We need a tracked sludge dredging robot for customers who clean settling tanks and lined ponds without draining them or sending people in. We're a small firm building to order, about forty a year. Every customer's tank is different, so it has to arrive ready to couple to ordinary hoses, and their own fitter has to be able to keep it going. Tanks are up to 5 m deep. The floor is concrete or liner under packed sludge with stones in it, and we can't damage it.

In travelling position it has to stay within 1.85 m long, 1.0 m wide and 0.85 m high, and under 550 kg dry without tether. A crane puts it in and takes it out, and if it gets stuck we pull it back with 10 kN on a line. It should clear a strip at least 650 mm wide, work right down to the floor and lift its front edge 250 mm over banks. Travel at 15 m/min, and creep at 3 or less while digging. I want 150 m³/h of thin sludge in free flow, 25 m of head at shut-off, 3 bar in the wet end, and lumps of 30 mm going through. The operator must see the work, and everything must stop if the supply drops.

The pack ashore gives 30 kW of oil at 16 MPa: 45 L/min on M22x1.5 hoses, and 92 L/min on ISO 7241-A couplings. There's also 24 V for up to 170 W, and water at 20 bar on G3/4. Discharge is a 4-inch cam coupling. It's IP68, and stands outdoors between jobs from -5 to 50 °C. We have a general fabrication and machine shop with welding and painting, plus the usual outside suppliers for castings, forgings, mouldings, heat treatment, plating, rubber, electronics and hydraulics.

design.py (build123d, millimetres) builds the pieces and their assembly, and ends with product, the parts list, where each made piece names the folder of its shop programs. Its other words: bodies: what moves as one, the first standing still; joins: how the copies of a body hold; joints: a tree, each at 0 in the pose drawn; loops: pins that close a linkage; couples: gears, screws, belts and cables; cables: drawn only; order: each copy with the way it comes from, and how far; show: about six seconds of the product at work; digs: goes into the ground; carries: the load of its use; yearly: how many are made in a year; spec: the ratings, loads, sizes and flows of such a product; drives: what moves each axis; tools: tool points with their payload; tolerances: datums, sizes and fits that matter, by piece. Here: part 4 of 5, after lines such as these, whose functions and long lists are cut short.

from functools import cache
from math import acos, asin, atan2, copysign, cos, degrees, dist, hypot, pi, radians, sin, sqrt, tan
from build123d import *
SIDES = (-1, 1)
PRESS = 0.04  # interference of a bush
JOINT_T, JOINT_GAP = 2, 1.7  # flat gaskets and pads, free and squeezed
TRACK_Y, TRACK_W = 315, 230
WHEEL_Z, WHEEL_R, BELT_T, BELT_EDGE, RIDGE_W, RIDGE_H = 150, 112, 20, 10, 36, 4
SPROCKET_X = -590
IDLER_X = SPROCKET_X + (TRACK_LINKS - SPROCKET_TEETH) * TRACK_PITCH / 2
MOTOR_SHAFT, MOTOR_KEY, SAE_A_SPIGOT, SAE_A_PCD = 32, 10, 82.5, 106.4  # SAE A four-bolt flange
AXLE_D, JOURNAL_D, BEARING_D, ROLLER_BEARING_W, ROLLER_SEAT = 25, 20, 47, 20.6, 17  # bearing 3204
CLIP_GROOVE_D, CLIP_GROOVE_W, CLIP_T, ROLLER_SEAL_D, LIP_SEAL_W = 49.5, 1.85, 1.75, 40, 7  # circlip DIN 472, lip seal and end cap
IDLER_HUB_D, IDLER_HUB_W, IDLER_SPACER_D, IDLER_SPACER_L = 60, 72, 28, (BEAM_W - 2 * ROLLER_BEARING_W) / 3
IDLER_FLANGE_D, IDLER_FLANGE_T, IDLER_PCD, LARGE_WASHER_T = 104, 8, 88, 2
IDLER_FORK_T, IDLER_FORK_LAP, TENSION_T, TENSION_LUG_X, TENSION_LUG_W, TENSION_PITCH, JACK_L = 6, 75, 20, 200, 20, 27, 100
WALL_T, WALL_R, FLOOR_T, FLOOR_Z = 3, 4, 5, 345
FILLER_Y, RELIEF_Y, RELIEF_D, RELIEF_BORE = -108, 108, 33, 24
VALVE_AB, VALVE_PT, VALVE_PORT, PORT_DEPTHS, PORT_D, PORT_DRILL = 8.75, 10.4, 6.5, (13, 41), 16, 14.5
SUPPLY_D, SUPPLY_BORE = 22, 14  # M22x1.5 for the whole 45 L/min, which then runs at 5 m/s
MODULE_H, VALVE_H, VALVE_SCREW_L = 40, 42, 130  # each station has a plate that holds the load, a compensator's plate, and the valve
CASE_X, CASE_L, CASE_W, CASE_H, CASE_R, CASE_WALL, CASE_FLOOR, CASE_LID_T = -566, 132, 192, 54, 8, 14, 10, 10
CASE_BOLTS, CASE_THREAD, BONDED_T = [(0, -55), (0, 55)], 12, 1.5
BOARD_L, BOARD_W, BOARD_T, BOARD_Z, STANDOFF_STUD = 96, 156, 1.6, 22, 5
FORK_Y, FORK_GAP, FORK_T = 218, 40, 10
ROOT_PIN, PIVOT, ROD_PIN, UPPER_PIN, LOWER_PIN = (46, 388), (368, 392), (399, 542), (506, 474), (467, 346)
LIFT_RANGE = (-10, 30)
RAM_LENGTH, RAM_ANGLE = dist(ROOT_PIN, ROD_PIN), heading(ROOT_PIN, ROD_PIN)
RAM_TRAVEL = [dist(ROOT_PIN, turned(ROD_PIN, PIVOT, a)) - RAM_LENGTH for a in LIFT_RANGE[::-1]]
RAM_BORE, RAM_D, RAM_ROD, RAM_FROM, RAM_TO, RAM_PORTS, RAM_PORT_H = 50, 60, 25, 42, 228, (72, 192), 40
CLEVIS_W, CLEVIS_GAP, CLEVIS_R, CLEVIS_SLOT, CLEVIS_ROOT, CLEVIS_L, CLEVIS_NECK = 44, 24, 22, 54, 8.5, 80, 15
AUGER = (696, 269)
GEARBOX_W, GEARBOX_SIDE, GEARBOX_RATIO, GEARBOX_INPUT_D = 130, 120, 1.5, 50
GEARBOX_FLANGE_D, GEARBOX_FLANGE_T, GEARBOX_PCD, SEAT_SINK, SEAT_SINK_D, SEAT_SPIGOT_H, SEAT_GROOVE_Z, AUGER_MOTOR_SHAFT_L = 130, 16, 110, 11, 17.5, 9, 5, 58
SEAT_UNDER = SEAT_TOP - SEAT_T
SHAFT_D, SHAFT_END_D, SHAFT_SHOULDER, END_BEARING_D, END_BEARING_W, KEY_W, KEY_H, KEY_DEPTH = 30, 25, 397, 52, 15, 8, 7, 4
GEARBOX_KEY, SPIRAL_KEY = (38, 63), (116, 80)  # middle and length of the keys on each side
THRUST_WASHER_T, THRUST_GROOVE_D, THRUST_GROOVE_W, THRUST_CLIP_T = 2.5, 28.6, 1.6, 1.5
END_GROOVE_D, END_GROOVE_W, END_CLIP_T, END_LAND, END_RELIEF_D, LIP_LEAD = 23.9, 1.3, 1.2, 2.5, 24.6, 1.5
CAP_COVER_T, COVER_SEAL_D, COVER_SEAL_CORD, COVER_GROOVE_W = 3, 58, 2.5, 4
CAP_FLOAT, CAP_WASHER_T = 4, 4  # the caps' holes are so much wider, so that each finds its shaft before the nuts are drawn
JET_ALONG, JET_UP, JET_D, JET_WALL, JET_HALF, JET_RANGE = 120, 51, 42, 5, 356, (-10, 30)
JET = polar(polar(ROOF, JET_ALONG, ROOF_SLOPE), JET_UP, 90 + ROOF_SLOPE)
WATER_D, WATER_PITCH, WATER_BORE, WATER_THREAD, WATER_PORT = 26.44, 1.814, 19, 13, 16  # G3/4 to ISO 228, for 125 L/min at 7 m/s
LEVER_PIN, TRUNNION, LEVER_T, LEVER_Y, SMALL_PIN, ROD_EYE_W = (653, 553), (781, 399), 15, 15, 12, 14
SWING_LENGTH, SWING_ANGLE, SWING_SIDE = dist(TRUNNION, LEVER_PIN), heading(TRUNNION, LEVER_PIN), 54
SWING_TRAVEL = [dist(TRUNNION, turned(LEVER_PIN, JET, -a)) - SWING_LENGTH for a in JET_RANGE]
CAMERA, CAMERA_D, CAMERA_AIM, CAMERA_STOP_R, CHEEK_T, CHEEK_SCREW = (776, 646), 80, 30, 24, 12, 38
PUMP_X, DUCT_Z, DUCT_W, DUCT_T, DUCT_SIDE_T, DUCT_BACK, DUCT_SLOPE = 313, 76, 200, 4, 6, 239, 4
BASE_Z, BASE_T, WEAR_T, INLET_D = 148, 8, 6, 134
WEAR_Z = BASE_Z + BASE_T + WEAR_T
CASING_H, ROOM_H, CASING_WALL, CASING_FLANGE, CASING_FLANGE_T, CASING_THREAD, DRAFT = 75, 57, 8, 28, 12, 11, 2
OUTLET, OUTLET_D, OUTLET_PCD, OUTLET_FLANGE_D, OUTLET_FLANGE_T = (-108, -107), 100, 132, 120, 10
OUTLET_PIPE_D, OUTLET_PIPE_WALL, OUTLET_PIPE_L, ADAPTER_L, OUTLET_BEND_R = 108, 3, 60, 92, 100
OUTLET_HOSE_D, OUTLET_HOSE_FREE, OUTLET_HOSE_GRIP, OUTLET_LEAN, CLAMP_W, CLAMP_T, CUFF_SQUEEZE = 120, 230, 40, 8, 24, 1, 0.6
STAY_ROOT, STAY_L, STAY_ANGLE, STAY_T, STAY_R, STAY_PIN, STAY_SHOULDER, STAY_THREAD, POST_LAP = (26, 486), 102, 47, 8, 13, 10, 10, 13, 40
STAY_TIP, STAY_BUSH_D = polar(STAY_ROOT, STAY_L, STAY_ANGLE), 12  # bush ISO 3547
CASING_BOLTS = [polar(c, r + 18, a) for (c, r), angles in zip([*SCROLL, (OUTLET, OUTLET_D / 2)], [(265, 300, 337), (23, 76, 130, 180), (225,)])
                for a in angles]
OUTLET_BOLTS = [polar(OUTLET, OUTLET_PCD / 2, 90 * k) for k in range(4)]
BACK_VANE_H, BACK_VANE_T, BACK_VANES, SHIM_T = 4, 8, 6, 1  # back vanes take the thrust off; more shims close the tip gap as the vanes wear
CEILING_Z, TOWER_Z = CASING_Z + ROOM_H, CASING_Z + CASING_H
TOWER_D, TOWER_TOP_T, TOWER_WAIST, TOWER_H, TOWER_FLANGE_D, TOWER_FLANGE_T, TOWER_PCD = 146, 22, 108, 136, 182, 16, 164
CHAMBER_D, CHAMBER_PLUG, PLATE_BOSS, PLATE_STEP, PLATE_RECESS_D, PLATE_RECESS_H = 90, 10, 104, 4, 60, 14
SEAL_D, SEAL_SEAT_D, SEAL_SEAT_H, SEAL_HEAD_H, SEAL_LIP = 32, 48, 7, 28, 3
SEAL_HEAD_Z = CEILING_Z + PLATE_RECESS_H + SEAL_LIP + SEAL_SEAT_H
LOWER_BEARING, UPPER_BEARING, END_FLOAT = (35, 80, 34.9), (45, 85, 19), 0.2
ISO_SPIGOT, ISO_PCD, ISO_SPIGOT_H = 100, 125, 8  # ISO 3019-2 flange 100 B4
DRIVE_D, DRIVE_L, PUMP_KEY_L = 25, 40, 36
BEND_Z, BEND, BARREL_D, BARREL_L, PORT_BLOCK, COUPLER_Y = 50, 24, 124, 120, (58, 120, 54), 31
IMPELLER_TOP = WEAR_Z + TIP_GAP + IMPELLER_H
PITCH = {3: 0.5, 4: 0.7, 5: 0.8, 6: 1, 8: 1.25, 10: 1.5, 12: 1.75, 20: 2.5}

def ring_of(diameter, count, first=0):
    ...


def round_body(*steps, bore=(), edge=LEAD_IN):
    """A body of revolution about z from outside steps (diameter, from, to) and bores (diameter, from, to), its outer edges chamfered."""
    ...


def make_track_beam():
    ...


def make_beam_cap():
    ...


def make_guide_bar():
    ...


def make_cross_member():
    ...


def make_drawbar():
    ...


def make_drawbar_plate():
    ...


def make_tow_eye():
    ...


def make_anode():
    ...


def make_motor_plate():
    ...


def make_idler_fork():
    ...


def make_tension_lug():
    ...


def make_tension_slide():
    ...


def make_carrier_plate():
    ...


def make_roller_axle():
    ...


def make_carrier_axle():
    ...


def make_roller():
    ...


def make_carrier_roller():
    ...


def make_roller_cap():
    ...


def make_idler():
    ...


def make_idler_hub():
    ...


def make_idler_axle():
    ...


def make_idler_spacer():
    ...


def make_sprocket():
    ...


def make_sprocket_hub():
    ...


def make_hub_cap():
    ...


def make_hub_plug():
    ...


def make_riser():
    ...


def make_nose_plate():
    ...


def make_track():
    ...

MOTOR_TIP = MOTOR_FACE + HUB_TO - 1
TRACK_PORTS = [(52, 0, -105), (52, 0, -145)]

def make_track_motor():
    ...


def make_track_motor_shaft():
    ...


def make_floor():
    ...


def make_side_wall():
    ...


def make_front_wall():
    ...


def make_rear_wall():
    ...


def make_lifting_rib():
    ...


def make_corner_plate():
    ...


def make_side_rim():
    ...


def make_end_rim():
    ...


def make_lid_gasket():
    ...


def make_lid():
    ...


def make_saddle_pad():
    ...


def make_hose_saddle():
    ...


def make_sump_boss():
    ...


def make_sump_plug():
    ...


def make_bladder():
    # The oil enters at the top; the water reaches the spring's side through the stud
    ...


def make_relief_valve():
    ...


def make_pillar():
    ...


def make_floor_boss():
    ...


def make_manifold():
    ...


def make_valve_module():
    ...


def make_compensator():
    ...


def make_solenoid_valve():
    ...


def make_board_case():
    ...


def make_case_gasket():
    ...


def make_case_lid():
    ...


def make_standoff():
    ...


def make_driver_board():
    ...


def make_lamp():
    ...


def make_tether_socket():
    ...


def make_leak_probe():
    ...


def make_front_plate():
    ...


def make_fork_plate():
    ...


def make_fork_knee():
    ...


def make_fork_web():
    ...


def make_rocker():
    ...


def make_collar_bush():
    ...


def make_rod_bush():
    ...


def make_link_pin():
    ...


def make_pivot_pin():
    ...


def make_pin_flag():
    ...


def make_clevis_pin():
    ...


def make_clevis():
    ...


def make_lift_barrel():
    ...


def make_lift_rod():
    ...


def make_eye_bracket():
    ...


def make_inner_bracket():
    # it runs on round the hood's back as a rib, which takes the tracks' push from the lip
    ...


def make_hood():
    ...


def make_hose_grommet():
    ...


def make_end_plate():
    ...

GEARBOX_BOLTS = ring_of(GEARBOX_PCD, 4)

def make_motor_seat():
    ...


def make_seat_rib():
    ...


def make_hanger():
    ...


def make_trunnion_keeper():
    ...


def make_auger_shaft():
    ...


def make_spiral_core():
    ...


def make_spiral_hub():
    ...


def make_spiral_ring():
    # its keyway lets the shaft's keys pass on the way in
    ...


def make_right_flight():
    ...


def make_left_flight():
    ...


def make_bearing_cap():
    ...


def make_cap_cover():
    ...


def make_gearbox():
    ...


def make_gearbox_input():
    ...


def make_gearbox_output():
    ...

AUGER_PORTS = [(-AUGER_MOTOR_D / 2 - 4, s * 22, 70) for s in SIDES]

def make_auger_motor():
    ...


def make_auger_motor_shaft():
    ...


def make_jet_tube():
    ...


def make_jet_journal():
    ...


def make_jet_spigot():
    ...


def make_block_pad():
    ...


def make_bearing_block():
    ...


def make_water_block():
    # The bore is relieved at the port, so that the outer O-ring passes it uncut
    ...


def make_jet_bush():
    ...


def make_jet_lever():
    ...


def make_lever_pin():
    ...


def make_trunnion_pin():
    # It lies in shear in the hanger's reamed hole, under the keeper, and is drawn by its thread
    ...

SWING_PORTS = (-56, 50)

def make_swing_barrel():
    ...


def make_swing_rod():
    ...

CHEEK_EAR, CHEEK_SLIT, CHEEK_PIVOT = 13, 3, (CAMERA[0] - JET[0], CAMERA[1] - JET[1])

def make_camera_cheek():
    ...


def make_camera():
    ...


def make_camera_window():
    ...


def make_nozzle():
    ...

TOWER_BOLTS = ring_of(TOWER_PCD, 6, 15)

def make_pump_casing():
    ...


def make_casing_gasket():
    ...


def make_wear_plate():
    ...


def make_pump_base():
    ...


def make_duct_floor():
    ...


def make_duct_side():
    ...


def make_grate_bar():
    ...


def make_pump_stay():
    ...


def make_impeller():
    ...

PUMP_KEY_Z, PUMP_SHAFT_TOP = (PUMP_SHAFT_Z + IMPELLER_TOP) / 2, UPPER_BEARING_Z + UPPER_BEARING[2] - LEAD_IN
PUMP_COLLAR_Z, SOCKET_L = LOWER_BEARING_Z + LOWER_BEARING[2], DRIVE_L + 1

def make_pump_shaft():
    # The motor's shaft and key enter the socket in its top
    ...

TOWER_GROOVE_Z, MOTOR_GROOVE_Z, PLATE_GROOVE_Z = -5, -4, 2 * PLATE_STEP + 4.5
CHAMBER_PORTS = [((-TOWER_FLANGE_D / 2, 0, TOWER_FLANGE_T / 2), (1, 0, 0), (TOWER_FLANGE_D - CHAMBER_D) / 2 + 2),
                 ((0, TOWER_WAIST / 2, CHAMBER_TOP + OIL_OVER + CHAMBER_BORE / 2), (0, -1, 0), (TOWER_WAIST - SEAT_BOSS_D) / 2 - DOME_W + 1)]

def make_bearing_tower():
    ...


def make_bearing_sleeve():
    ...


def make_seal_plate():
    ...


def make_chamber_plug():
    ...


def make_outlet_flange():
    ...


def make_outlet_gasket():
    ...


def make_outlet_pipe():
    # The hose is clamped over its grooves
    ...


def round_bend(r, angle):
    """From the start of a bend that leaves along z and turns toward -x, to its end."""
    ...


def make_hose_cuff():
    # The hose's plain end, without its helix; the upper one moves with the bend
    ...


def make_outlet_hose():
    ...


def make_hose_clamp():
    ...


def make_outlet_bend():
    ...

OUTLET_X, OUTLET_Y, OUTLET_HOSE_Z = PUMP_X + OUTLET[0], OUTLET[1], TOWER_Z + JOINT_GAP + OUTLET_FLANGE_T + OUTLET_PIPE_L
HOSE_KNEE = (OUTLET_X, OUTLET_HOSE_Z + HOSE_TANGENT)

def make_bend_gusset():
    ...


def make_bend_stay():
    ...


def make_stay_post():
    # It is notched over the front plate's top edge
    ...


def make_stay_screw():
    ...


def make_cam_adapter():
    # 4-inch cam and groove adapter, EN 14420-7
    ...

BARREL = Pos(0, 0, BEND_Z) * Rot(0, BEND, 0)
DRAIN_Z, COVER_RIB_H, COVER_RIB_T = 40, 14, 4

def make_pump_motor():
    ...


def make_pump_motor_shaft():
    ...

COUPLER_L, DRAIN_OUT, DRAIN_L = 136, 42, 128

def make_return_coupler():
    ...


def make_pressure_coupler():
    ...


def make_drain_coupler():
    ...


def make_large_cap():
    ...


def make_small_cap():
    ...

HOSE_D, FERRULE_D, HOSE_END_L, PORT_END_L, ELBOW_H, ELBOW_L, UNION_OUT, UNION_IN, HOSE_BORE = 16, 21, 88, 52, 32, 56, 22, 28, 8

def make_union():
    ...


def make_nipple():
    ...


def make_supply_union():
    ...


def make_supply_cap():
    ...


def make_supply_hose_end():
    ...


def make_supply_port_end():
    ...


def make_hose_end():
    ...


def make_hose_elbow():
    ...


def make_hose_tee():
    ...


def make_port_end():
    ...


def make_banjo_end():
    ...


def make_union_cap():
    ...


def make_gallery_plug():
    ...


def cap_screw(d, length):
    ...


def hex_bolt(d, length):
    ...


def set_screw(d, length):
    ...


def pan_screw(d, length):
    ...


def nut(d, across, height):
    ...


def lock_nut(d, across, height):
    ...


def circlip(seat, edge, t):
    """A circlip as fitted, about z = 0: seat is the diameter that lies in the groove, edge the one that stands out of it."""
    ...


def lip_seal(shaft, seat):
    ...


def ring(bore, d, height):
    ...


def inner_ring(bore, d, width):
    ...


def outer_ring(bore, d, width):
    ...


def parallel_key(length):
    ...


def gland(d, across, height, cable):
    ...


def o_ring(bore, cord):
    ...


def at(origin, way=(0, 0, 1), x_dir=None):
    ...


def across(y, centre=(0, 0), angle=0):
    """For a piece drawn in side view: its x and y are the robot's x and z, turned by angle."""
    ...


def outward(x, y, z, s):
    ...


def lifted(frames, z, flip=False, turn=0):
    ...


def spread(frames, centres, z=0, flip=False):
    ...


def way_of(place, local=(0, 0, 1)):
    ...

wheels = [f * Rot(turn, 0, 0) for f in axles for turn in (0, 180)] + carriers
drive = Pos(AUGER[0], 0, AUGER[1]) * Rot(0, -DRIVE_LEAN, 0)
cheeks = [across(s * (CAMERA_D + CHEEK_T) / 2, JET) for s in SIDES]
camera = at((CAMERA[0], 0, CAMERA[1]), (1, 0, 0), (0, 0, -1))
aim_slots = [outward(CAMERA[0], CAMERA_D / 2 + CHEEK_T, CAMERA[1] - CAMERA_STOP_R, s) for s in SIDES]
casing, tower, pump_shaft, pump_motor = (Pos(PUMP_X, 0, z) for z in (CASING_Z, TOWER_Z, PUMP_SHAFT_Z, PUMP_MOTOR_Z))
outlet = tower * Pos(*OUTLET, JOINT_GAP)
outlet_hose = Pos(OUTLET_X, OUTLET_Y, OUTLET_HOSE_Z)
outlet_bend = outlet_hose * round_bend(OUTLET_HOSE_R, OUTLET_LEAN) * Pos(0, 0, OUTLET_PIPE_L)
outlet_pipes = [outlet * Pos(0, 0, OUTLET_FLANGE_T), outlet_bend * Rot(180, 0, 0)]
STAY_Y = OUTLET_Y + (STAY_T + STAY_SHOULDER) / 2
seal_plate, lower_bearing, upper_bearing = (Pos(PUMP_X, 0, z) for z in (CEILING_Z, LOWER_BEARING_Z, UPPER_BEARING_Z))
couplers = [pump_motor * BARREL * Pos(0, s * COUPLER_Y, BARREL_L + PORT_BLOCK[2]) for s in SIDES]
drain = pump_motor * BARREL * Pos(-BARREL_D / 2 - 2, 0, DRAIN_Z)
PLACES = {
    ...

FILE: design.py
    "Cheek screw": [f * at((CHEEK_SCREW, CHEEK_EAR, 0), (0, 1, 0)) for f in cheeks],
    "Camera": [camera],
    "Camera window": lifted([camera], 62),
    "Camera screw": [outward(CAMERA[0], CAMERA_D / 2 + CHEEK_T, CAMERA[1], s) for s in SIDES],
    "Aim washer": aim_slots,
    "Aim screw": lifted(aim_slots, 1.6),
    "Wear plate": [Pos(PUMP_X, 0, WEAR_Z - WEAR_T / 2)],
    "Casing gasket": [Pos(PUMP_X, 0, WEAR_Z + JOINT_T / 2)],
    "Pump casing": [casing],
    "Casing screw": spread([casing], CASING_BOLTS, CASING_FLANGE_T),
    "Bearing tower": [tower],
    "Tower screw": spread([tower], TOWER_BOLTS, TOWER_FLANGE_T),
    "Tower seal": lifted([tower], TOWER_GROOVE_Z),
    "Motor seal": lifted([pump_motor], MOTOR_GROOVE_Z),
    "Pump shaft": [pump_shaft],
    "Pump key": [Pos(PUMP_X + DRIVE_D / 2 - KEY_DEPTH, 0, PUMP_KEY_Z)],
    "Pump bearing outer": [lower_bearing],
    "Pump bearing inner": [lower_bearing],
    "Bearing sleeve": [Pos(PUMP_X, 0, PUMP_COLLAR_Z)],
    "Top bearing outer": [upper_bearing],
    "Top bearing inner": [upper_bearing],
    "Seal plate": [seal_plate],
    "Plate seal": lifted([seal_plate], PLATE_GROOVE_Z),
    "Chamber plug": [tower * at(mouth, -Vector(way), (0, 0, 1)) * Pos(0, 0, -0.5) for mouth, way, _ in CHAMBER_PORTS],
    "Seal seat": [Pos(PUMP_X, 0, z) for z in (SEAL_HEAD_Z - SEAL_SEAT_H, SEAL_HEAD_Z + SEAL_HEAD_H)],
    "Seal head": [Pos(PUMP_X, 0, SEAL_HEAD_Z)],
    "Impeller shim": [Pos(PUMP_X, 0, IMPELLER_TOP)],
    "Impeller": [Pos(PUMP_X, 0, IMPELLER_TOP) * Rot(180, 0, 0)],
    "Impeller washer": lifted([pump_shaft], -1, True),
    "Impeller screw": lifted([pump_shaft], -7, True),
    "Outlet gasket": lifted([outlet], JOINT_T / 2 - JOINT_GAP),
    "Outlet flange": lifted([outlet], OUTLET_FLANGE_T / 2),
    "Outlet pipe": outlet_pipes,
    "Outlet hose": [outlet_hose],
    "Hose cuff": lifted(outlet_pipes[1:], OUTLET_PIPE_L - OUTLET_HOSE_GRIP),
    "Hose clamp": [f * Pos(0, 0, OUTLET_PIPE_L - OUTLET_HOSE_GRIP / 2) * Rot(0, 0, turn) for f, turn in zip(outlet_pipes, (180, 135))],
    "Outlet bend": [outlet_bend],
    "Cam adapter": [outlet_bend * round_bend(OUTLET_BEND_R, 90 - OUTLET_LEAN)],
    "Bend gusset": [across(OUTLET_Y)],
    "Bend stay": [across(STAY_Y, STAY_ROOT, STAY_ANGLE)],
    "Stay bush": [across(STAY_Y + STAY_T / 2, eye) for eye in (STAY_ROOT, STAY_TIP)],
    "Stay post": [across(STAY_Y + (STAY_T + STAY_SHOULDER) / 2)],
    "Stay screw": [at((x, STAY_Y - s * STAY_SHOULDER / 2, z), (0, s, 0), (1, 0, 0)) for (x, z), s in zip((STAY_ROOT, STAY_TIP), SIDES)],
    "Outlet screw": spread([tower], OUTLET_BOLTS, JOINT_GAP + OUTLET_FLANGE_T),
    "Pump motor": [pump_motor],
    "Pump motor shaft": lifted([pump_motor], 0, True),
    "Pump motor stud": spread([pump_motor], ring_of(ISO_PCD, 4, 45)),
    "Pump motor nut": spread([pump_motor], ring_of(ISO_PCD, 4, 45), 16),
    "Return coupler": couplers[:1],
    "Pressure coupler": couplers[1:],
    "Drain coupler": [drain],
    "Large cap": lifted(couplers[:1], COUPLER_L, turn=200),
    "Small cap": [couplers[1] * Pos(0, 0, COUPLER_L - 4) * Rot(0, 0, -90), drain * Pos(-DRAIN_OUT, 0, DRAIN_L)],
}


def placed(name, piece):
    return [place * piece for place in PLACES[name]]


def of(*names):
    return [f"{name}-{k + 1}" for name in names for k in range(len(PLACES[name]))]


def on_side(s, *names):
    """The copies that lie on that side of the robot."""
    return [f"{name}-{k + 1}" for name in names for k, place in enumerate(PLACES[name]) if place.position.Y * s > 0]


def some(name, *numbers):
    return [f"{name}-{k}" for k in numbers]


def place_of(copy):
    name, _, number = copy.rpartition("-")
    return PLACES[name][int(number) - 1]


def xyz(v):
    return [round(c, 4) for c in v]


if __name__ == "__main__":
    assembly = Compound(children=[
        *placed("Track beam", make_track_beam()),  # Track beam
        *placed("Beam cap", make_beam_cap()),  # Beam cap
        *placed("Guide bar", make_guide_bar()),  # Guide bar
        *placed("Cross member", make_cross_member()),  # Cross member
        *placed("Drawbar", make_drawbar()),  # Drawbar
        *placed("Drawbar plate", make_drawbar_plate()),  # Drawbar plate
        *placed("Tow eye", make_tow_eye()),  # Tow eye
        *placed("Anode", make_anode()),  # Anode
        *placed("Anode bolt", hex_bolt(8, 45)),  # Anode bolt
        *placed("Anode nut", lock_nut(8, 13, 6.8)),  # Anode nut
        *placed("Motor plate", make_motor_plate()),  # Motor plate
        *placed("Idler fork", make_idler_fork()),  # Idler fork
        *placed("Carrier plate", make_carrier_plate()),  # Carrier plate
        *placed("Roller axle", make_roller_axle()),  # Roller axle
        *placed("Carrier axle", make_carrier_axle()),  # Carrier axle
        *placed("Riser", make_riser()),  # Riser
        *placed("Nose plate", make_nose_plate()),  # Nose plate
        *placed("Roller", make_roller()),  # Roller
        *placed("Carrier roller", make_carrier_roller()),  # Carrier roller
        *placed("Wheel bearing outer", outer_ring(JOURNAL_D, BEARING_D, ROLLER_BEARING_W)),  # Wheel bearing outer
        *placed("Wheel bearing inner", inner_ring(JOURNAL_D, BEARING_D, ROLLER_BEARING_W)),  # Wheel bearing inner
        *placed("Wheel circlip", circlip(CLIP_GROOVE_D, 41, CLIP_T)),  # Wheel circlip
        *placed("Roller seal", lip_seal(AXLE_D, ROLLER_SEAL_D)),  # Roller seal
        *placed("Roller washer", ring(8.4, 23, 4)),  # Roller washer
        *placed("Roller screw", hex_bolt(8, 20)),  # Roller screw
        *placed("Roller cap", make_roller_cap()),  # Roller cap
        *placed("Idler", make_idler()),  # Idler
        *placed("Idler hub", make_idler_hub()),  # Idler hub
        *placed("Wheel washer", ring(8.4, 24, LARGE_WASHER_T)),  # Wheel washer
        *placed("Wheel bolt", hex_bolt(8, 45)),  # Wheel bolt
        *placed("Idler seal", lip_seal(IDLER_SPACER_D, BEARING_D)),  # Idler seal
        *placed("Idler spacer", make_idler_spacer()),  # Idler spacer
        *placed("Idler axle", make_idler_axle()),  # Idler axle
        *placed("Tension slide", make_tension_slide()),  # Tension slide
        *placed("Idler washer", ring(8.4, 23, 4)),  # Idler washer
        *placed("Idler screw", hex_bolt(8, 20)),  # Idler screw
        *placed("Tension lug", make_tension_lug()),  # Tension lug
        *placed("Lug screw", cap_screw(6, 30)),  # Lug screw
        *placed("Jack screw", hex_bolt(8, JACK_L)),  # Jack screw
        *placed("Jack nut", nut(8, 13, 6.8)),  # Jack nut
        *placed("Track motor", make_track_motor()),  # Track motor
        *placed("Track motor shaft", make_track_motor_shaft()),  # Track motor shaft
        *placed("Track motor screw", cap_screw(12, 30)),  # Track motor screw
        *placed("Sprocket", make_sprocket()),  # Sprocket
        *placed("Sprocket hub", make_sprocket_hub()),  # Sprocket hub
        *placed("Hub cap", make_hub_cap()),  # Hub cap
        *placed("Hub screw", hex_bolt(8, 25)),  # Hub screw
        *placed("Hub plug", make_hub_plug()),  # Hub plug
        *placed("Track", make_track()),  # Track

        *placed("Floor", make_floor()),  # Floor
        *placed("Side wall", make_side_wall()),  # Side wall
        *placed("Front wall", make_front_wall()),  # Front wall
        *placed("Rear wall", make_rear_wall()),  # Rear wall
        *placed("Corner plate", make_corner_plate()),  # Corner plate
        *placed("Side rim", make_side_rim()),  # Side rim
        *placed("End rim", make_end_rim()),  # End rim
        *placed("Lifting rib", make_lifting_rib()),  # Lifting rib
        *placed("Pillar", make_pillar()),  # Pillar
        *placed("Floor boss", make_floor_boss()),  # Floor boss
        *placed("Housing bolt", hex_bolt(10, 20)),  # Housing bolt
        *placed("Lid gasket", make_lid_gasket()),  # Lid gasket
        *placed("Lid", make_lid()),  # Lid
        *placed("Lid screw", hex_bolt(8, 20)),  # Lid screw
        *placed("Saddle pad", make_saddle_pad()),  # Saddle pad
        *placed("Bleed plug", make_chamber_plug()),  # Bleed plug
        *placed("Hose saddle", make_hose_saddle()),  # Hose saddle
        *placed("Saddle screw", hex_bolt(10, 16)),  # Saddle screw
        *placed("Sump boss", make_sump_boss()),  # Sump boss
        *placed("Sump plug", make_sump_plug()),  # Sump plug
        *placed("Bladder", make_bladder()),  # Bladder
        *placed("Relief valve", make_relief_valve()),  # Relief valve
        *placed("Relief nut", nut(RELIEF_D, 41, 8)),  # Relief nut
        *placed("Lamp", make_lamp()),  # Lamp
        *placed("Lamp nut", nut(20, 30, 10)),  # Lamp nut
        *placed("Wall gland", gland(16, 19, 25, 8)),  # Wall gland
        *placed("Tether socket", make_tether_socket()),  # Tether socket
        *placed("Gland nut", nut(16, 20, 5)),  # Gland nut
        *placed("Union", make_union()),  # Union
        *placed("Filler valve", make_union()),  # Filler valve
        *placed("Union nut", nut(16, 24, 8)),  # Union nut
        *placed("Supply union", make_supply_union()),  # Supply union
        *placed("Supply nut", nut(SUPPLY_D, 30, 8)),  # Supply nut
        *placed("Supply cap", make_supply_cap()),  # Supply cap
        *placed("Supply hose end", make_supply_hose_end()),  # Supply hose end
        *placed("Supply port end", make_supply_port_end()),  # Supply port end
        *placed("Hose end", make_hose_end()),  # Hose end
        *placed("Hose elbow", make_hose_elbow()),  # Hose elbow
        *placed("Union cap", make_union_cap()),  # Union cap
        *placed("Hose tee", make_hose_tee()),  # Hose tee
        *placed("Manifold", make_manifold()),  # Manifold
        *placed("Manifold washer", ring(10.2, 18, BONDED_T)),  # Manifold washer
        *placed("Manifold screw", hex_bolt(10, 25)),  # Manifold screw
        *placed("Gallery plug", make_gallery_plug()),  # Gallery plug
        *placed("Port end", make_port_end()),  # Port end
        *placed("Valve module", make_valve_module()),  # Valve module
        *placed("Ram module", make_valve_module()),  # Ram module
        *placed("Compensator", make_compensator()),  # Compensator
        *placed("Track valve", make_solenoid_valve()),  # Track valve
        *placed("Solenoid valve", make_solenoid_valve()),  # Solenoid valve
        *placed("Lift valve", make_solenoid_valve()),  # Lift valve
        *placed("Swing valve", make_solenoid_valve()),  # Swing valve
        *placed("Valve screw", cap_screw(5, VALVE_SCREW_L)),  # Valve screw
        *placed("Board case", make_board_case()),  # Board case
        *placed("Case washer", ring(10.2, 18, BONDED_T)),  # Case washer
        *placed("Case screw", hex_bolt(10, 25)),  # Case screw
        *placed("Standoff", make_standoff()),  # Standoff
        *placed("Driver board", make_driver_board()),  # Driver board
        *placed("Board screw", pan_screw(3, 6)),  # Board screw
        *placed("Case gasket", make_case_gasket()),  # Case gasket
        *placed("Case lid", make_case_lid()),  # Case lid
        *placed("Case lid screw", cap_screw(5, 20)),  # Case lid screw
        *placed("Case gland", gland(12, 15, 22, 6.5)),  # Case gland
        *placed("Leak probe", make_leak_probe()),  # Leak probe
        *placed("Probe screw", hex_bolt(10, 16)),  # Probe screw
        *placed("Front plate", make_front_plate()),  # Front plate
        *placed("Fork plate", make_fork_plate()),  # Fork plate
        *placed("Fork knee", make_fork_knee()),  # Fork knee
        *placed("Fork web", make_fork_web()),  # Fork web
        *placed("Frame bolt", hex_bolt(12, 25)),  # Frame bolt
        *placed("Rocker", make_rocker()),  # Rocker
        *placed("Collar bush", make_collar_bush()),  # Collar bush
        *placed("Rod bush", make_rod_bush()),  # Rod bush
        *placed("Link pin", make_link_pin()),  # Link pin
        *placed("Pivot pin", make_pivot_pin()),  # Pivot pin
        *placed("Pin flag", make_pin_flag()),  # Pin flag
        *placed("Flag screw", hex_bolt(8, 12)),  # Flag screw
        *placed("Clevis pin", make_clevis_pin()),  # Clevis pin
        *placed("Pin washer", ring(8.4, 24, LARGE_WASHER_T)),  # Pin washer
        *placed("Pin screw", hex_bolt(8, 16)),  # Pin screw
        *placed("Lift barrel", make_lift_barrel()),  # Lift barrel
        *placed("Lift rod", make_lift_rod()),  # Lift rod
        *placed("Clevis", make_clevis()),  # Clevis
        *placed("Banjo end", make_banjo_end()),  # Banjo end
        *placed("Hood", make_hood()),  # Hood
        *placed("End plate", make_end_plate()),  # End plate
        *placed("Eye bracket", make_eye_bracket()),  # Eye bracket
        *placed("Inner bracket", make_inner_bracket()),  # Inner bracket
        *placed("Motor seat", make_motor_seat()),  # Motor seat
        *placed("Seat rib", make_seat_rib()),  # Seat rib
        *placed("Hanger", make_hanger()),  # Hanger
        *placed("Duct floor", make_duct_floor()),  # Duct floor
        *placed("Duct side", make_duct_side()),  # Duct side
        *placed("Grate bar", make_grate_bar()),  # Grate bar
        *placed("Pump base", make_pump_base()),  # Pump base
        *placed("Pump stay", make_pump_stay()),  # Pump stay
        *placed("Hose grommet", make_hose_grommet()),  # Hose grommet
        *placed("Gearbox", make_gearbox()),  # Gearbox
        *placed("Gearbox input", make_gearbox_input()),  # Gearbox input
        *placed("Gearbox output", make_gearbox_output()),  # Gearbox output
        *placed("Gearbox screw", cap_screw(10, 25)),  # Gearbox screw
        *placed("Seat seal", o_ring(78, 2.5)),  # Seat seal
        *placed("Auger motor", make_auger_motor()),  # Auger motor
        *placed("Auger motor shaft", make_auger_motor_shaft()),  # Auger motor shaft
        *placed("Auger motor screw", cap_screw(10, 30)),  # Auger motor screw
        *placed("Auger shaft", make_auger_shaft()),  # Auger shaft
        *placed("Gearbox key", parallel_key(GEARBOX_KEY[1])),  # Gearbox key
        *placed("Spiral key", parallel_key(SPIRAL_KEY[1])),  # Spiral key
        *placed("Thrust washer", ring(SHAFT_D, 42, THRUST_WASHER_T)),  # Thrust washer
        *placed("Thrust circlip", circlip(THRUST_GROOVE_D, 35.6, THRUST_CLIP_T)),  # Thrust circlip
        *placed("Spiral core", make_spiral_core()),  # Spiral core
        *placed("Spiral hub", make_spiral_hub()),  # Spiral hub
        *placed("Spiral ring", make_spiral_ring()),  # Spiral ring
        *placed("Hub set screw", set_screw(6, 16)),  # Hub set screw
        *placed("Right flight", make_right_flight()),  # Right flight
        *placed("Left flight", make_left_flight()),  # Left flight
        *placed("Bearing cap", make_bearing_cap()),  # Bearing cap
        *placed("Auger bearing outer", outer_ring(SHAFT_END_D, END_BEARING_D, END_BEARING_W)),  # Auger bearing outer
        *placed("Auger bearing inner", inner_ring(SHAFT_END_D, END_BEARING_D, END_BEARING_W)),  # Auger bearing inner
        *placed("Bearing circlip", circlip(END_GROOVE_D, 29.9, END_CLIP_T)),  # Bearing circlip
        *placed("Auger seal", lip_seal(SHAFT_D, END_BEARING_D)),  # Auger seal
        *placed("Cover seal", o_ring(COVER_SEAL_D, COVER_SEAL_CORD)),  # Cover seal
        *placed("Cap cover", make_cap_cover()),  # Cap cover
        *placed("Cap bolt", hex_bolt(10, 40)),  # Cap bolt
        *placed("Cap washer", ring(10.5, 25, CAP_WASHER_T)),  # Cap washer
        *placed("Cap nut", lock_nut(10, 16, 8.4)),  # Cap nut
        *placed("Jet tube", make_jet_tube()),  # Jet tube
        *placed("Jet journal", make_jet_journal()),  # Jet journal
        *placed("Jet spigot", make_jet_spigot()),  # Jet spigot
        *placed("Jet seal", o_ring(35, 3)),  # Jet seal
        *placed("Jet lever", make_jet_lever()),  # Jet lever
        *placed("Lever plug", hex_bolt(8, 12)),  # Lever plug
        *placed("Nozzle", make_nozzle()),  # Nozzle
        *placed("Bearing block", make_bearing_block()),  # Bearing block
        *placed("Water block", make_water_block()),  # Water block
        *placed("Block pad", make_block_pad()),  # Block pad
        *placed("Jet bush", make_jet_bush()),  # Jet bush
        *placed("Block screw", hex_bolt(10, 20)),  # Block screw
        *placed("Jet washer", ring(21, 37, 3)),  # Jet washer
        *placed("Jet screw", cap_screw(20, 25)),  # Jet screw
        *placed("Water nipple", make_nipple()),  # Water nipple
        *placed("Swing barrel", make_swing_barrel()),  # Swing barrel
        *placed("Swing rod", make_swing_rod()),  # Swing rod
        *placed("Trunnion pin", make_trunnion_pin()),  # Trunnion pin
        *placed("Trunnion keeper", make_trunnion_keeper()),  # Trunnion keeper
        *placed("Trunnion screw", cap_screw(6, 12)),  # Trunnion screw
        *placed("Lever pin", make_lever_pin()),  # Lever pin
        *placed("Lever washer", ring(6.4, 18, 1.6)),  # Lever washer
        *placed("Lever screw", hex_bolt(6, 12)),  # Lever screw
        *placed("Camera cheek", make_camera_cheek()),  # Camera cheek
        *placed("Cheek screw", cap_screw(6, 25)),  # Cheek screw
        *placed("Camera", make_camera()),  # Camera
        *placed("Camera window", make_camera_window()),  # Camera window
        *placed("Camera screw", cap_screw(8, 20)),  # Camera screw
        *placed("Aim washer", ring(6.4, 12, 1.6)),  # Aim washer
        *placed("Aim screw", cap_screw(6, 20)),  # Aim screw
        *placed("Wear plate", make_wear_plate()),  # Wear plate
        *placed("Casing gasket", make_casing_gasket()),  # Casing gasket
        *placed("Pump casing", make_pump_casing()),  # Pump casing
        *placed("Casing screw", cap_screw(8, 30)),  # Casing screw
        *placed("Bearing tower", make_bearing_tower()),  # Bearing tower
        *placed("Tower screw", cap_screw(8, 25)),  # Tower screw
        *placed("Tower seal", o_ring(116, 2.5)),  # Tower seal
        *placed("Motor seal", o_ring(96, 2.5)),  # Motor seal
        *placed("Pump shaft", make_pump_shaft()),  # Pump shaft
        *placed("Pump key", parallel_key(PUMP_KEY_L)),  # Pump key
        *placed("Pump bearing outer", outer_ring(*LOWER_BEARING)),  # Pump bearing outer
        *placed("Pump bearing inner", inner_ring(*LOWER_BEARING)),  # Pump bearing inner
        *placed("Bearing sleeve", make_bearing_sleeve()),  # Bearing sleeve
        *placed("Top bearing outer", outer_ring(*UPPER_BEARING)),  # Top bearing outer
        *placed("Top bearing inner", inner_ring(*UPPER_BEARING)),  # Top bearing inner
        *placed("Seal plate", make_seal_plate()),  # Seal plate
        *placed("Plate seal", o_ring(86, 2.5)),  # Plate seal
        *placed("Chamber plug", make_chamber_plug()),  # Chamber plug
        *placed("Seal seat", ring(SEAL_D + 2, SEAL_SEAT_D, SEAL_SEAT_H)),  # Seal seat
        *placed("Seal head", ring(SEAL_D, SEAL_SEAT_D - 2, SEAL_HEAD_H)),  # Seal head
        *placed("Impeller shim", ring(DRIVE_D + 0.2, 35, SHIM_T)),  # Impeller shim
        *placed("Impeller", make_impeller()),  # Impeller
        *placed("Impeller washer", ring(10.5, 34, 6)),  # Impeller washer
        *placed("Impeller screw", hex_bolt(10, 25)),  # Impeller screw
        *placed("Outlet gasket", make_outlet_gasket()),  # Outlet gasket
        *placed("Outlet flange", make_outlet_flange()),  # Outlet flange
        *placed("Outlet pipe", make_outlet_pipe()),  # Outlet pipe
        *placed("Outlet hose", make_outlet_hose()),  # Outlet hose
        *placed("Hose cuff", make_hose_cuff()),  # Hose cuff
        *placed("Hose clamp", make_hose_clamp()),  # Hose clamp
        *placed("Outlet bend", make_outlet_bend()),  # Outlet bend
        *placed("Cam adapter", make_cam_adapter()),  # Cam adapter
        *placed("Bend gusset", make_bend_gusset()),  # Bend gusset
        *placed("Bend stay", make_bend_stay()),  # Bend stay
        *placed("Stay bush", ring(STAY_PIN, STAY_BUSH_D + PRESS, STAY_T)),  # Stay bush
        *placed("Stay post", make_stay_post()),  # Stay post
        *placed("Stay screw", make_stay_screw()),  # Stay screw
        *placed("Outlet screw", cap_screw(8, 20)),  # Outlet screw
        *placed("Pump motor", make_pump_motor()),  # Pump motor
        *placed("Pump motor shaft", make_pump_motor_shaft()),  # Pump motor shaft
        *placed("Pump motor stud", round_body((10, -20, 28))),  # Pump motor stud
        *placed("Pump motor nut", lock_nut(10, 16, 8.4)),  # Pump motor nut
        *placed("Return coupler", make_return_coupler()),  # Return coupler
        *placed("Pressure coupler", make_pressure_coupler()),  # Pressure coupler
        *placed("Drain coupler", make_drain_coupler()),  # Drain coupler
        *placed("Large cap", make_large_cap()),  # Large cap
        *placed("Small cap", make_small_cap()),  # Small cap
    ])


# ================================================================ the product
MADE = {
    ("structural steel S355", "black paint"): ["Track beam", "Beam cap", "Cross member", "Drawbar", "Drawbar plate", "Tow eye", "Motor plate", "Idler fork",
                                               "Carrier plate", "Riser", "Nose plate"],
    ("wear steel 450 HB", "black paint"): ["Sprocket"],
    ("alloy steel 42CrMo4", "black paint"): ["Sprocket hub"],
    ("aluminium 6061-T6", "black anodised aluminium"): ["Hub cap"],
    ("stainless steel 420", "stainless steel"): ["Idler axle", "Link pin", "Pivot pin", "Clevis pin", "Lever pin", "Trunnion pin", "Auger shaft", "Pump shaft"],
    ("acetal (POM)", "black plastic"): ["Roller", "Carrier roller", "Idler"],
    ("stainless steel 304", "stainless steel"): [
        "Guide bar", "Roller axle", "Carrier axle", "Idler hub", "Idler spacer", "Tension slide", "Tension lug", "Floor", "Side wall", "Front wall", "Rear wall",
        "Corner plate", "Side rim", "End rim", "Floor boss", "Sump boss", "Pillar", "Lid", "Saddle pad", "Front plate", "Fork plate", "Fork knee", "Fork web",
        "Rocker", "Pin flag", "Clevis", "Hood", "End plate", "Eye bracket", "Inner bracket", "Motor seat", "Seat rib", "Hanger", "Duct floor", "Duct side", "Grate bar",
        "Pump base", "Pump stay", "Spiral core", "Spiral hub", "Spiral ring", "Bearing cap", "Jet tube",
        "Jet journal", "Jet spigot", "Jet lever", "Bearing block", "Trunnion keeper", "Camera cheek", "Bearing sleeve", "Seal plate", "Outlet flange",
        "Outlet pipe", "Bend gusset", "Bend stay", "Stay post", "Lifting rib", "Cap cover"],
    ("rubber NBR", "black rubber"): ["Lid gasket", "Case gasket", "Block pad", "Casing gasket", "Outlet gasket"],
    ("aluminium 6061-T6", "aluminium"): ["Manifold", "Board case", "Case lid"],
    ("FR4", "green"): ["Driver board"],
    ("phosphor bronze", "bronze"): ["Collar bush", "Rod bush", "Jet bush"],
    ("brass C360", "brass"): ["Water block"],
    ("wear steel 450 HB", "dark grey paint"): ["Wear plate", "Right flight", "Left flight"],
    ("alloy steel 42CrMo4", "dark grey paint"): ["Pump casing", "Impeller"],
    ("cast iron", "dark grey paint"): ["Bearing tower"],
}
STANDARD = {
    "Anode bolt": "ISO4017 M8x45", "Roller screw": "ISO4017 M8x20", "Idler screw": "ISO4017 M8x20", "Lug screw": "ISO4762 M6x30", "Jack screw": f"ISO4017 M8x{JACK_L}",
    "Track motor screw": "ISO4762 M12x30", "Hub screw": "ISO4017 M8x25", "Housing bolt": "ISO4017 M10x20", "Lid screw": "ISO4017 M8x20",
    "Saddle screw": "ISO4017 M10x16", "Probe screw": "ISO4017 M10x16", "Case lid screw": "ISO4762 M5x20", "Board screw": "ISO7045 M3x6",
    "Manifold screw": "ISO4017 M10x25", "Case screw": "ISO4017 M10x25", "Frame bolt": "ISO4017 M12x25",
    "Pin screw": "ISO4017 M8x16", "Gearbox screw": "ISO4762 M10x25", "Auger motor screw": "ISO4762 M10x30", "Cap bolt": "ISO4017 M10x40",
    "Block screw": "ISO4017 M10x20", "Jet screw": "ISO4762 M20x25", "Trunnion screw": "ISO4762 M6x12", "Lever screw": "ISO4017 M6x12",
    "Lever plug": "ISO4017 M8x12", "Flag screw": "ISO4017 M8x12", "Cheek screw": "ISO4762 M6x25", "Camera screw": "ISO4762 M8x20",
    "Aim screw": "ISO4762 M6x20", "Casing screw": "ISO4762 M8x30",
    "Tower screw": "ISO4762 M8x25", "Impeller screw": "ISO4017 M10x25", "Outlet screw": "ISO4762 M8x20", "Wheel bolt": "ISO4017 M8x45",
    "Jack nut": "ISO4032 M8", "Anode nut": "ISO7040 M8", "Cap nut": "ISO7040 M10", "Pump motor nut": "ISO7040 M10", "Aim washer": "ISO7089 M6",
    "Union nut": "ISO4035 M16x1.5", "Jet washer": "ISO7089 M20", "Hub set screw": "ISO4026 M6x16",
}
# Screws that turn or shake have a locking patch to DIN 267-28; the clevises go onto their rods with thread lock too.
LOCKED = ("Roller screw", "Idler screw", "Lug screw", "Track motor screw", "Hub screw", "Housing bolt", "Frame bolt", "Pin screw", "Gearbox screw",
          "Auger motor screw", "Hub set screw", "Block screw", "Jet screw", "Trunnion screw", "Lever screw", "Lever plug", "Cheek screw", "Camera screw", "Aim screw",
          "Flag screw", "Casing screw", "Tower screw", "Impeller screw", "Outlet screw", "Wheel bolt", "Manifold screw")
BLACK_STANDARD = {"Wall gland": "GLAND M16", "Case gland": "GLAND M12", "Jet seal": "ORING 35x3", "Seat seal": "ORING 78x2.5", "Plate seal": "ORING 86x2.5",
                  "Motor seal": "ORING 96x2.5", "Tower seal": "ORING 116x2.5", "Cover seal": f"ORING {COVER_SEAL_D}x{COVER_SEAL_CORD}"}


def thread(male, d, pitch, mouth, way, length):
    return {"male": male, "d": d, "pitch": pitch, "from": xyz(mouth), "to": xyz(Vector(*mouth) + Vector(*way) * length)}


def bought(name, finish, material, grams, *threads):
    return {"bought": name, "finish": finish, "material": material, "grams": grams, **({"threads": list(threads)} if threads else {})}


def stainless(name, grams, *threads):
    return bought(name, "stainless steel", "stainless steel 304", grams, *threads)


def plated(name, grams, *threads):
    return bought(name, "#c9bb84 yellow zinc steel", "steel", grams, *threads)


def stud(length, d=PORT_D, pitch=1.5):
    return thread(True, d, pitch, (0, 0, 0), (0, 0, -1), length)


def socket(length, d=PORT_D, pitch=1.5):
    return thread(False, d, pitch, (0, 0, 0), (0, 0, 1), length)


TRACK_MOTOR = "orbital hydraulic motor 315 cm3, 16 MPa, SAE A flange, 32 mm keyed shaft"
AUGER_MOTOR = "orbital hydraulic motor 160 cm3, 16 MPa, 32 mm keyed shaft"
PUMP_MOTOR = "bent-axis hydraulic piston motor 40 cm3, 16 MPa, ISO 100 B4 flange, with anti-cavitation valve"
GEARBOX = "sealed bevel gearbox 1.5:1, 500 N m, with motor flange, 32 mm hollow input and 30 mm hollow shaft on tapered roller bearings for 10 kN of thrust"
LIFT_RAM = "double-acting hydraulic cylinder 50/25, 16 MPa"
SWING_RAM = "compact double-acting hydraulic cylinder 25/16, 16 MPa"
FACE_SEAL = "double mechanical face seal 32 mm, silicon carbide"
VALVE = "4/3 proportional solenoid valve ISO 4401-03, 24 V 30 W, spring-centred with A and B open to T, spool for {} L/min at 1 MPa"
SPOOLS = {"Track valve": 8, "Solenoid valve": 24, "Lift valve": 4, "Swing valve": 1.5}
SLURRY_HOSE = "cuffed slurry hose with wire helix, 108 bore, 310 long, 5 bar, bend radius 300"
CAMERA_UNIT = "underwater camera 1080p, 24 V 6 W, IP68, with eight LEDs"
BOUGHT = {
    "Track": bought("rubber track belt 230 x 84 x 30, with steel cords and cores", "black rubber", "rubber NR", 23000),
    "Track motor": bought(TRACK_MOTOR, "black paint", "cast iron", 10500, *[thread(False, 12, 1.75, (x, y, 0), (0, 0, -1), 22)
            for x, y in ring_of(SAE_A_PCD, 4, 45)],
                          *[thread(False, PORT_D, 1.5, p, (-1, 0, 0), 14) for p in TRACK_PORTS]),
    "Track motor shaft": bought(TRACK_MOTOR, "steel", "steel", 1100, thread(False, 8, 1.25, (0, 0, MOTOR_TIP), (0, 0, -1), 18)),
    "Auger motor": bought(AUGER_MOTOR, "black paint", "cast iron", 12000, *[thread(False, PORT_D, 1.5, p, (1, 0, 0), 14) for p in AUGER_PORTS]),
    "Auger motor shaft": bought(AUGER_MOTOR, "steel", "steel", 1050),
    "Pump motor": stainless(PUMP_MOTOR, 13000, *[thread(False, 27, 2, (BARREL * Pos(0, s * COUPLER_Y, BARREL_L + PORT_BLOCK[2])).position,
            way_of(BARREL, (0, 0, -1)), 18) for s in SIDES],
                            thread(False, PORT_D, 1.5, (BARREL * Pos(-BARREL_D / 2 - 2, 0, DRAIN_Z)).position, way_of(BARREL, (1, 0, 0)), 14)),
    "Pump motor shaft": bought(PUMP_MOTOR, "steel", "steel", 460),
    "Gearbox": bought(GEARBOX, "#24409a paint", "cast iron", 7500, *[thread(False, 10, 1.5, (x, y, SEAT_UNDER), (0, 0, -1), GEARBOX_FLANGE_T) for x, y in GEARBOX_BOLTS]),
    "Gearbox input": bought(GEARBOX, "steel", "steel", 1500),
    "Gearbox output": bought(GEARBOX, "steel", "steel", 2200),
    "Lift barrel": bought(LIFT_RAM, "#4d5158 paint", "steel", 2900, *[thread(False, PORT_D, 1.5, (x, RAM_PORT_H, 0), (0, -1, 0), 12) for x in RAM_PORTS]),
    "Lift rod": bought(LIFT_RAM, "chrome", "steel", 1100, thread(True, 20, 1.5, (0, 0, RAM_LENGTH - CLEVIS_L), (0, 0, 1), 22)),
    "Swing barrel": bought(SWING_RAM, "dark grey paint", "aluminium", 1100, *[thread(False, PORT_D, 1.5, (x, 0, -SWING_SIDE / 2), (0, 0, 1), 11)
            for x in SWING_PORTS]),
    "Swing rod": bought(SWING_RAM, "chrome", "steel", 470),
    **{name: bought(VALVE.format(flow), "dark grey paint", "cast iron", 2000) for name, flow in SPOOLS.items()},
    "Valve module": bought("sandwich valve ISO 4401-03, two counterbalance cartridges for a motor, 4.5:1", "blackened steel", "steel", 1200),
    "Ram module": bought("sandwich valve ISO 4401-03, two counterbalance cartridges for a cylinder, 3:1", "blackened steel", "steel", 1200),
    "Compensator": bought("sandwich pressure compensator ISO 4401-03, 1 MPa, with shuttle and pressure limit", "aluminium", "aluminium", 600),
    "Valve screw": bought("stacking bolt M5x130, 12.9, for three-high valves ISO 4401-03", "blackened steel", "steel", 22, stud(VALVE_SCREW_L, 5, PITCH[5])),
    "Bladder": bought("spring-loaded rolling-diaphragm oil compensator 2.5 L, 0.05 to 0.12 bar, M16x1.5 stud with filter and bonded seal",
                      "black plastic", "HDPE", 2000, stud(FLOOR_T + 12)),
    "Relief valve": stainless("bulkhead relief valve 0.25 bar, 100 L/min, M33x1.5, with bonded seal", 220, stud(16, RELIEF_D)),
    "Relief nut": stainless("lock nut M33x1.5", 40, socket(8, RELIEF_D)),
    "Sump plug": stainless("screw plug DIN 908 M22x1.5 with sealing ring", 45, stud(12, SUPPLY_D)),
    **{name: stainless("taper plug DIN 906 M10x1", 4, stud(8, CHAMBER_PLUG, 1)) for name in ("Chamber plug", "Bleed plug")},
    "Hose saddle": stainless("pipe saddle for a 4-inch hose", 600),
    "Anode": bought("zinc disc anode 70 mm", "zinc", "zinc", 440),
    "Hub plug": bought("blanking plug for a 28 mm hole", "dark grey plastic", "LDPE", 3),
    "Standoff": bought("hexagon spacer M3x12, male and female", "brass", "brass C360", 3, stud(STANDOFF_STUD, 3, 0.5),
                       thread(False, 3, 0.5, (0, 0, BOARD_Z - CASE_FLOOR), (0, 0, -1), 7)),
    "Lamp": bought("dome lamp LED 24 V 5 W, IP68, with sealing ring", "#d9d9de plastic", "PC", 180, stud(18, 20)),
    "Lamp nut": stainless("lock nut M20x1.5", 36, socket(10, 20)),
    "Gland nut": stainless("lock nut M16x1.5", 6, socket(5)),
    "Tether socket": stainless("wet-mate bulkhead socket for the 24 V supply, 8 poles, 10 A, M16x1.5", 90, stud(10)),
    "Pump motor stud": stainless("stud DIN 835 M10x28", 26, stud(20, 10), thread(True, 10, 1.5, (0, 0, 6), (0, 0, 1), 22)),
    "Leak probe": bought("water sensor 24 V, with a foot for M10", "black plastic", "PA6", 25),
    "Camera": stainless(CAMERA_UNIT, 1500, *[thread(False, d, PITCH[d], (x, s * CAMERA_D / 2, 0), (0, -s, 0), 12) for s in SIDES
                                             for x, d in ((0, 8), (CAMERA_STOP_R, 6))]),
    "Camera window": bought(CAMERA_UNIT, "black plastic", "glass", 30),
    "Nozzle": stainless("jet nozzle M10x1, 3 mm", 25, stud(6, 10, 1)),
    "Water nipple": stainless("hose nipple G3/4 with bonded seal", 110, stud(10, WATER_D, WATER_PITCH)),
    "Supply union": stainless("bulkhead union M22x1.5 with bonded seal", 110, stud(UNION_IN, SUPPLY_D), thread(True, SUPPLY_D, 1.5, (0, 0, 8), (0, 0, 1), UNION_OUT - 8)),
    "Supply nut": stainless("lock nut M22x1.5", 25, socket(8, SUPPLY_D)),
    "Supply cap": stainless("blanking cap M22x1.5", 60, socket(12, SUPPLY_D)),
    "Supply hose end": plated("crimped hose end DN16, straight, M22x1.5 nut", 220, socket(12, SUPPLY_D)),
    "Supply port end": plated("crimped hose end DN16, M22x1.5 stud ISO 9974-2 with soft seal", 170, stud(10, SUPPLY_D)),
    **{name: stainless(f"bulkhead {kind} M16x1.5 with bonded seal", 70, stud(UNION_IN), thread(True, PORT_D, 1.5, (0, 0, 8), (0, 0, 1), UNION_OUT - 8))
       for name, kind in (("Union", "union"), ("Filler valve", "check valve"))},
    "Hose end": plated("crimped hose end, straight, M16x1.5 nut", 110, socket(12)),
    "Union cap": stainless("blanking cap M16x1.5", 40, socket(12)),
    "Hose elbow": plated("crimped hose end, 90 degrees, M16x1.5 nut", 110, socket(12)),
    "Hose tee": plated("crimped hose tee, M16x1.5 nut", 130, socket(12)),
    "Port end": plated("crimped hose end, M16x1.5 stud ISO 9974-2 with soft seal", 95, stud(10)),
    "Banjo end": bought("crimped banjo hose end with M16x1.5 bolt and two bonded seals", "#4d5158 paint", "steel", 160, stud(10)),
    "Gallery plug": plated("collared socket plug M16x1.5 ISO 9974-4 with soft seal, 40 MPa", 26, stud(10)),
    "Return coupler": stainless("quick coupling ISO 7241-A, 1 inch", 1100, stud(16, 27, 2)),
    "Pressure coupler": stainless("quick coupling ISO 7241-A, 3/4 inch", 700, stud(16, 27, 2)),
    "Drain coupler": stainless("quick coupling ISO 7241-A, 3/8 inch, on an elbow", 600, thread(True, PORT_D, 1.5, (0, 0, 0), (1, 0, 0), 12)),
    "Large cap": bought("dust cap 54 mm", "#e8424a plastic", "TPE", 65),
    "Small cap": bought("dust cap 38 mm", "#e8424a plastic", "TPE", 40),
    "Cam adapter": stainless("weld-on cam and groove adapter, 4 inch", 1500),
    "Outlet bend": stainless("welding bend DIN 2605 108x3, radius 100, 82 degrees", 1120),
    "Outlet hose": bought(SLURRY_HOSE, "black rubber", "rubber NR", 810),
    "Hose cuff": bought(SLURRY_HOSE, "black rubber", "rubber NR", 110),
    "Hose clamp": stainless("heavy hose clamp 113 to 121 with M8 bolt", 190),
    "Stay bush": bought("PTFE-lined bronze bush ISO 3547 10x12x8", "bronze", "phosphor bronze", 2),
    "Stay screw": stainless("shoulder screw ISO 7379 10x10, M8, with thread lock", 20, stud(STAY_THREAD, 8, PITCH[8])),
    "Seal seat": bought(FACE_SEAL, "black", "silicon carbide", 25),
    "Seal head": stainless(FACE_SEAL, 110),
    "Hose grommet": bought("edge grommet for an opening of 26 x 47 in 4 mm sheet", "black rubber", "rubber NBR", 8),
    "Auger seal": bought("double-lip shaft seal 30x52x7", "black rubber", "rubber NBR", 18),
    "Roller seal": bought("double-lip shaft seal 25x40x7", "black rubber", "rubber NBR", 11),
    "Idler seal": bought("double-lip shaft seal 28x47x7", "black rubber", "rubber NBR", 15),
    "Roller cap": bought("rubber-covered end cap 47x7", "black rubber", "rubber NBR", 14),
    "Wheel circlip": {**bought("circlip DIN 472 47x1.75", "stainless steel", "stainless spring steel 301", 6), "flexible": True},
    "Thrust washer": stainless("support washer DIN 988 S 30x42x2.5", 13),
    "Thrust circlip": {**bought("circlip DIN 471 30x1.5", "stainless steel", "stainless spring steel 301", 3), "flexible": True},
    "Bearing circlip": {**bought("circlip DIN 471 25x1.2", "stainless steel", "stainless spring steel 301", 2), "flexible": True},
    "Gearbox key": bought("parallel key DIN 6885 A 8x7x63", "stainless steel", "stainless steel 420", 27),
    "Spiral key": bought("parallel key DIN 6885 A 8x7x80", "stainless steel", "stainless steel 420", 34),
    "Pump key": bought("parallel key DIN 6885 A 8x7x36", "stainless steel", "stainless steel 420", 15),
    "Lever washer": stainless("large washer ISO 7093 M6", 3),
    "Impeller washer": stainless("shaft end washer 10.5x34x6", 39),
    **{name: stainless("large washer ISO 7093 M8", 6) for name in ("Pin washer", "Wheel washer")},
    **{name: bought("bonded seal M10", "steel", "steel", 2) for name in ("Case washer", "Manifold washer")},
    "Cap washer": stainless("thick washer DIN 7349 M10", 13),
    "Impeller shim": stainless("shim ring DIN 988 25x35x1", 4),
    **{name: stainless("thick washer DIN 6340 M8", 11) for name in ("Roller washer", "Idler washer")},
    **{f"Wheel bearing {part}": bought("stainless double-row ball bearing 3204-2RS C3", "steel", "stainless steel 420", grams)
       for part, grams in (("inner", 50), ("outer", 110))},
    **{f"Pump bearing {part}": bought("double-row ball bearing 3307-2RS", "steel", "steel", grams) for part, grams in (("inner", 250), ("outer", 480))},
    **{f"Top bearing {part}": bought("ball bearing 6209-2RS", "steel", "steel", grams) for part, grams in (("inner", 140), ("outer", 280))},
    **{f"Auger bearing {part}": bought("stainless self-aligning ball bearing 1205 C3", "steel", "stainless steel 420", grams)
       for part, grams in (("inner", 50), ("outer", 90))},
}
PIECES = {
    **{name: {"folder": name.lower().replace(" ", "_"), "material": material, "finish": finish} for (material, finish), names in MADE.items()
       for name in names},
    **{name: {"bought": size + " with thread lock" * (name in LOCKED), "finish": "stainless steel"} for name, size in STANDARD.items()},
    **{name: {"bought": size, "finish": "black plastic"} for name, size in BLACK_STANDARD.items()},
    **BOUGHT,
}
SIDE_NAMES = {-1: "right", 1: "left"}
ACROSS, LEFTWARD = [0, -1, 0], [0, 1, 0]

ON_HOOD = ("End plate", "Eye bracket", "Inner bracket", "Motor seat", "Seat rib", "Hanger", "Duct floor", "Duct side", "Pump base", "Pump stay")

BODIES = {
    "chassis": of("Track beam"),
    "head": of("Hood", *ON_HOOD, "Grate bar", "Cap bolt", "Rocker", "Collar bush", "Rod bush", "Gearbox", "Gearbox screw", "Seat seal",
               "Auger motor", "Auger motor screw", "Bearing cap", "Cover seal", "Cap cover",
               "Auger bearing outer", "Auger seal", "Cap washer", "Cap nut", "Bearing block", "Water block", "Block pad", "Jet bush", "Block screw", "Water nipple",
               "Trunnion pin", "Trunnion keeper", "Trunnion screw", "Wear plate", "Casing gasket", "Outlet gasket", "Pump casing", "Casing screw", "Bearing tower",
               "Tower screw", "Pump bearing outer", "Bearing sleeve", "Top bearing outer", "Seal plate", "Plate seal", "Chamber plug",
               "Seal seat", "Tower seal", "Motor seal",
               "Hose grommet", "Outlet flange", "Outlet hose", "Outlet screw", "Pump motor", "Pump motor stud", "Pump motor nut", "Return coupler",
               "Pressure coupler", "Drain coupler", "Large cap", "Small cap")
    + some("Link pin", 3, 4, 5, 6) + some("Pin washer", 3, 4, 5, 6) + some("Pin screw", 3, 4, 5, 6) + some("Banjo end", 5, 6) + ["Outlet pipe-1", "Hose clamp-1"],
    "bend": of("Outlet bend", "Cam adapter", "Bend gusset", "Hose cuff") + ["Outlet pipe-2", "Hose clamp-2", "Stay screw-2"],
    "stay": of("Bend stay", "Stay bush"),
    "auger": of("Auger shaft", "Gearbox key", "Spiral key", "Thrust washer", "Thrust circlip", "Gearbox output", "Spiral core", "Spiral hub", "Spiral ring",
                "Hub set screw", "Right flight", "Left flight", "Auger bearing inner", "Bearing circlip"),
    "auger rotor": of("Gearbox input", "Auger motor shaft"),
    "impeller": of("Pump shaft", "Pump key", "Pump bearing inner", "Top bearing inner", "Seal head", "Impeller", "Impeller shim", "Impeller washer", "Impeller screw",
                   "Pump motor shaft"),
    "jet tube": of("Jet tube", "Jet journal", "Jet spigot", "Jet seal", "Jet lever", "Lever plug", "Nozzle", "Jet washer", "Jet screw", "Lever pin", "Lever washer",
                   "Lever screw", "Camera cheek", "Cheek screw"),
    "camera": of("Camera", "Camera window", "Camera screw", "Aim washer", "Aim screw"),
    "swing barrel": of("Swing barrel") + some("Banjo end", 7, 8),
    "swing rod": of("Swing rod"),
}


def hinge(name, on, moves, centre, y=0, axis=LEFTWARD, **more):
    return {"name": name, "type": "hinge", "on": on, "moves": moves, "at": [centre[0], y, centre[1]], "axis": axis, **more}


def slide(name, on, moves, centre, y, angle, travel):
    return {"name": name, "type": "slide", "on": on, "moves": moves, "at": [centre[0], y, centre[1]], "axis": [cos(radians(angle)), 0, sin(radians(angle))],
            "range": travel}


JOINTS = [
    hinge("lift", "chassis", "head", PIVOT, axis=ACROSS, range=list(LIFT_RANGE)),
    hinge("auger", "head", "auger", AUGER),
    hinge("auger rotor", "head", "auger rotor", AUGER, axis=xyz(way_of(drive))),
    hinge("impeller", "head", "impeller", (PUMP_X, TOWER_Z), axis=[0, 0, 1]),
    hinge("jet swing", "head", "jet tube", JET, range=list(JET_RANGE)),
    hinge("swing barrel", "head", "swing barrel", TRUNNION),
    slide("swing rod", "swing barrel", "swing rod", TRUNNION, 0, SWING_ANGLE, SWING_TRAVEL),
    hinge("camera aim", "jet tube", "camera", CAMERA, range=[-CAMERA_AIM, CAMERA_AIM], holds_by=["Camera screw-1", "Camera cheek-1"]),
    hinge("outlet hose", "head", "bend", HOSE_KNEE, OUTLET_Y, flexes="Outlet hose-1"),
    hinge("stay", "chassis", "stay", STAY_ROOT, STAY_Y),
]
LOOPS = [{"between": ["swing rod", "jet tube"], "at": [LEVER_PIN[0], 0, LEVER_PIN[1]], "axis": LEFTWARD},
         {"between": ["stay", "bend"], "at": [STAY_TIP[0], STAY_Y, STAY_TIP[1]], "axis": LEFTWARD}]
COUPLES = [{"follows": "auger rotor", "drive": "auger", "ratio": GEARBOX_RATIO, "between": ["Gearbox input-1", "Gearbox output-1"], "unit": True}]
# Drives at 16 MPa. Every spool has a compensator, so that its flow follows its coil's current whatever the load; at full speed all five take 43.5 of the 45 L/min.
# Track: 315 cm3, 7 of the spool's 8 L/min for 17 m/min, and a tenth of it for a feed of 2 m/min. Lift: two rams pulling on 0.11 m or more, 4 L/min for 10 deg/s.
# Jet swing: one ram pulling on 0.055 m or more, limited to 9 MPa when it pushes, 1.5 L/min for 30 deg/s.
# Auger: 160 cm3 through 1.5:1, limited to 14 MPa, 24 L/min for 100 rpm. Pump: 40 cm3, 92 L/min for 2,200 rpm.
# The impeller then gives about 29 m of head when shut off, or about 180 m3/h in free flow, for which it takes 62 N m and 11 MPa.
DRIVES = [
    {"joint": "lift", "by": ["Lift barrel-1", "Lift rod-1"], "rated": 3500, "peak": 5000, "speed": 10, "brake": True},
    {"joint": "auger", "by": ["Auger motor-1", "Auger motor shaft-1"], "rated": 300, "peak": 430, "speed": 600},
    {"joint": "impeller", "by": ["Pump motor-1", "Pump motor shaft-1"], "rated": 90, "peak": 96, "speed": 13200},
    {"joint": "jet swing", "by": ["Swing barrel-1", "Swing rod-1"], "rated": 150, "peak": 240, "speed": 30, "brake": True},
]
for n, (s, side) in enumerate(SIDE_NAMES.items(), 1):
    track, belt, sprocket = f"{side} track", f"Track-{n}", f"Sprocket-{n}"
    BODIES[f"{side} sprocket"] = on_side(s, "Sprocket", "Sprocket hub", "Hub cap", "Hub screw", "Hub plug", "Track motor shaft")
    BODIES[f"{side} idler"] = on_side(s, "Idler", "Idler hub", "Idler seal", "Wheel washer", "Wheel bolt")
    BODIES[f"{side} idler"] += some("Wheel bearing outer", len(wheels) + 2 * n - 1, len(wheels) + 2 * n)
    BODIES[f"{side} barrel"] = [f"Lift barrel-{n}"] + some("Banjo end", 2 * n - 1, 2 * n)
    BODIES[f"{side} rod"] = on_side(s, "Lift rod", "Clevis", "Clevis pin") + [f"Pin washer-{8 + n}", f"Pin screw-{8 + n}"]
    JOINTS += [hinge(track, "chassis", f"{side} sprocket", (SPROCKET_X, WHEEL_Z), s * TRACK_Y),
               hinge(f"{side} idler", "chassis", f"{side} idler", (IDLER_X, WHEEL_Z), s * TRACK_Y),
               hinge(f"{side} barrel", "chassis", f"{side} barrel", ROOT_PIN, s * FORK_Y), slide(f"{side} rod", f"{side} barrel", f"{side} rod", ROOT_PIN,
                       s * FORK_Y, RAM_ANGLE, RAM_TRAVEL)]
    LOOPS += [{"between": [f"{side} rod", "head"], "at": [ROD_PIN[0], s * FORK_Y, ROD_PIN[1]], "axis": LEFTWARD}]
    COUPLES += [{"follows": f"{side} idler", "drive": track, "between": [sprocket, f"Idler-{n}"], "belt": belt}]
    DRIVES += [{"joint": track, "by": [f"Track motor-{n}", f"Track motor shaft-{n}"], "rated": 450, "peak": 680, "speed": 135, "brake": True}]
WHEELS = of("Roller", "Carrier roller")
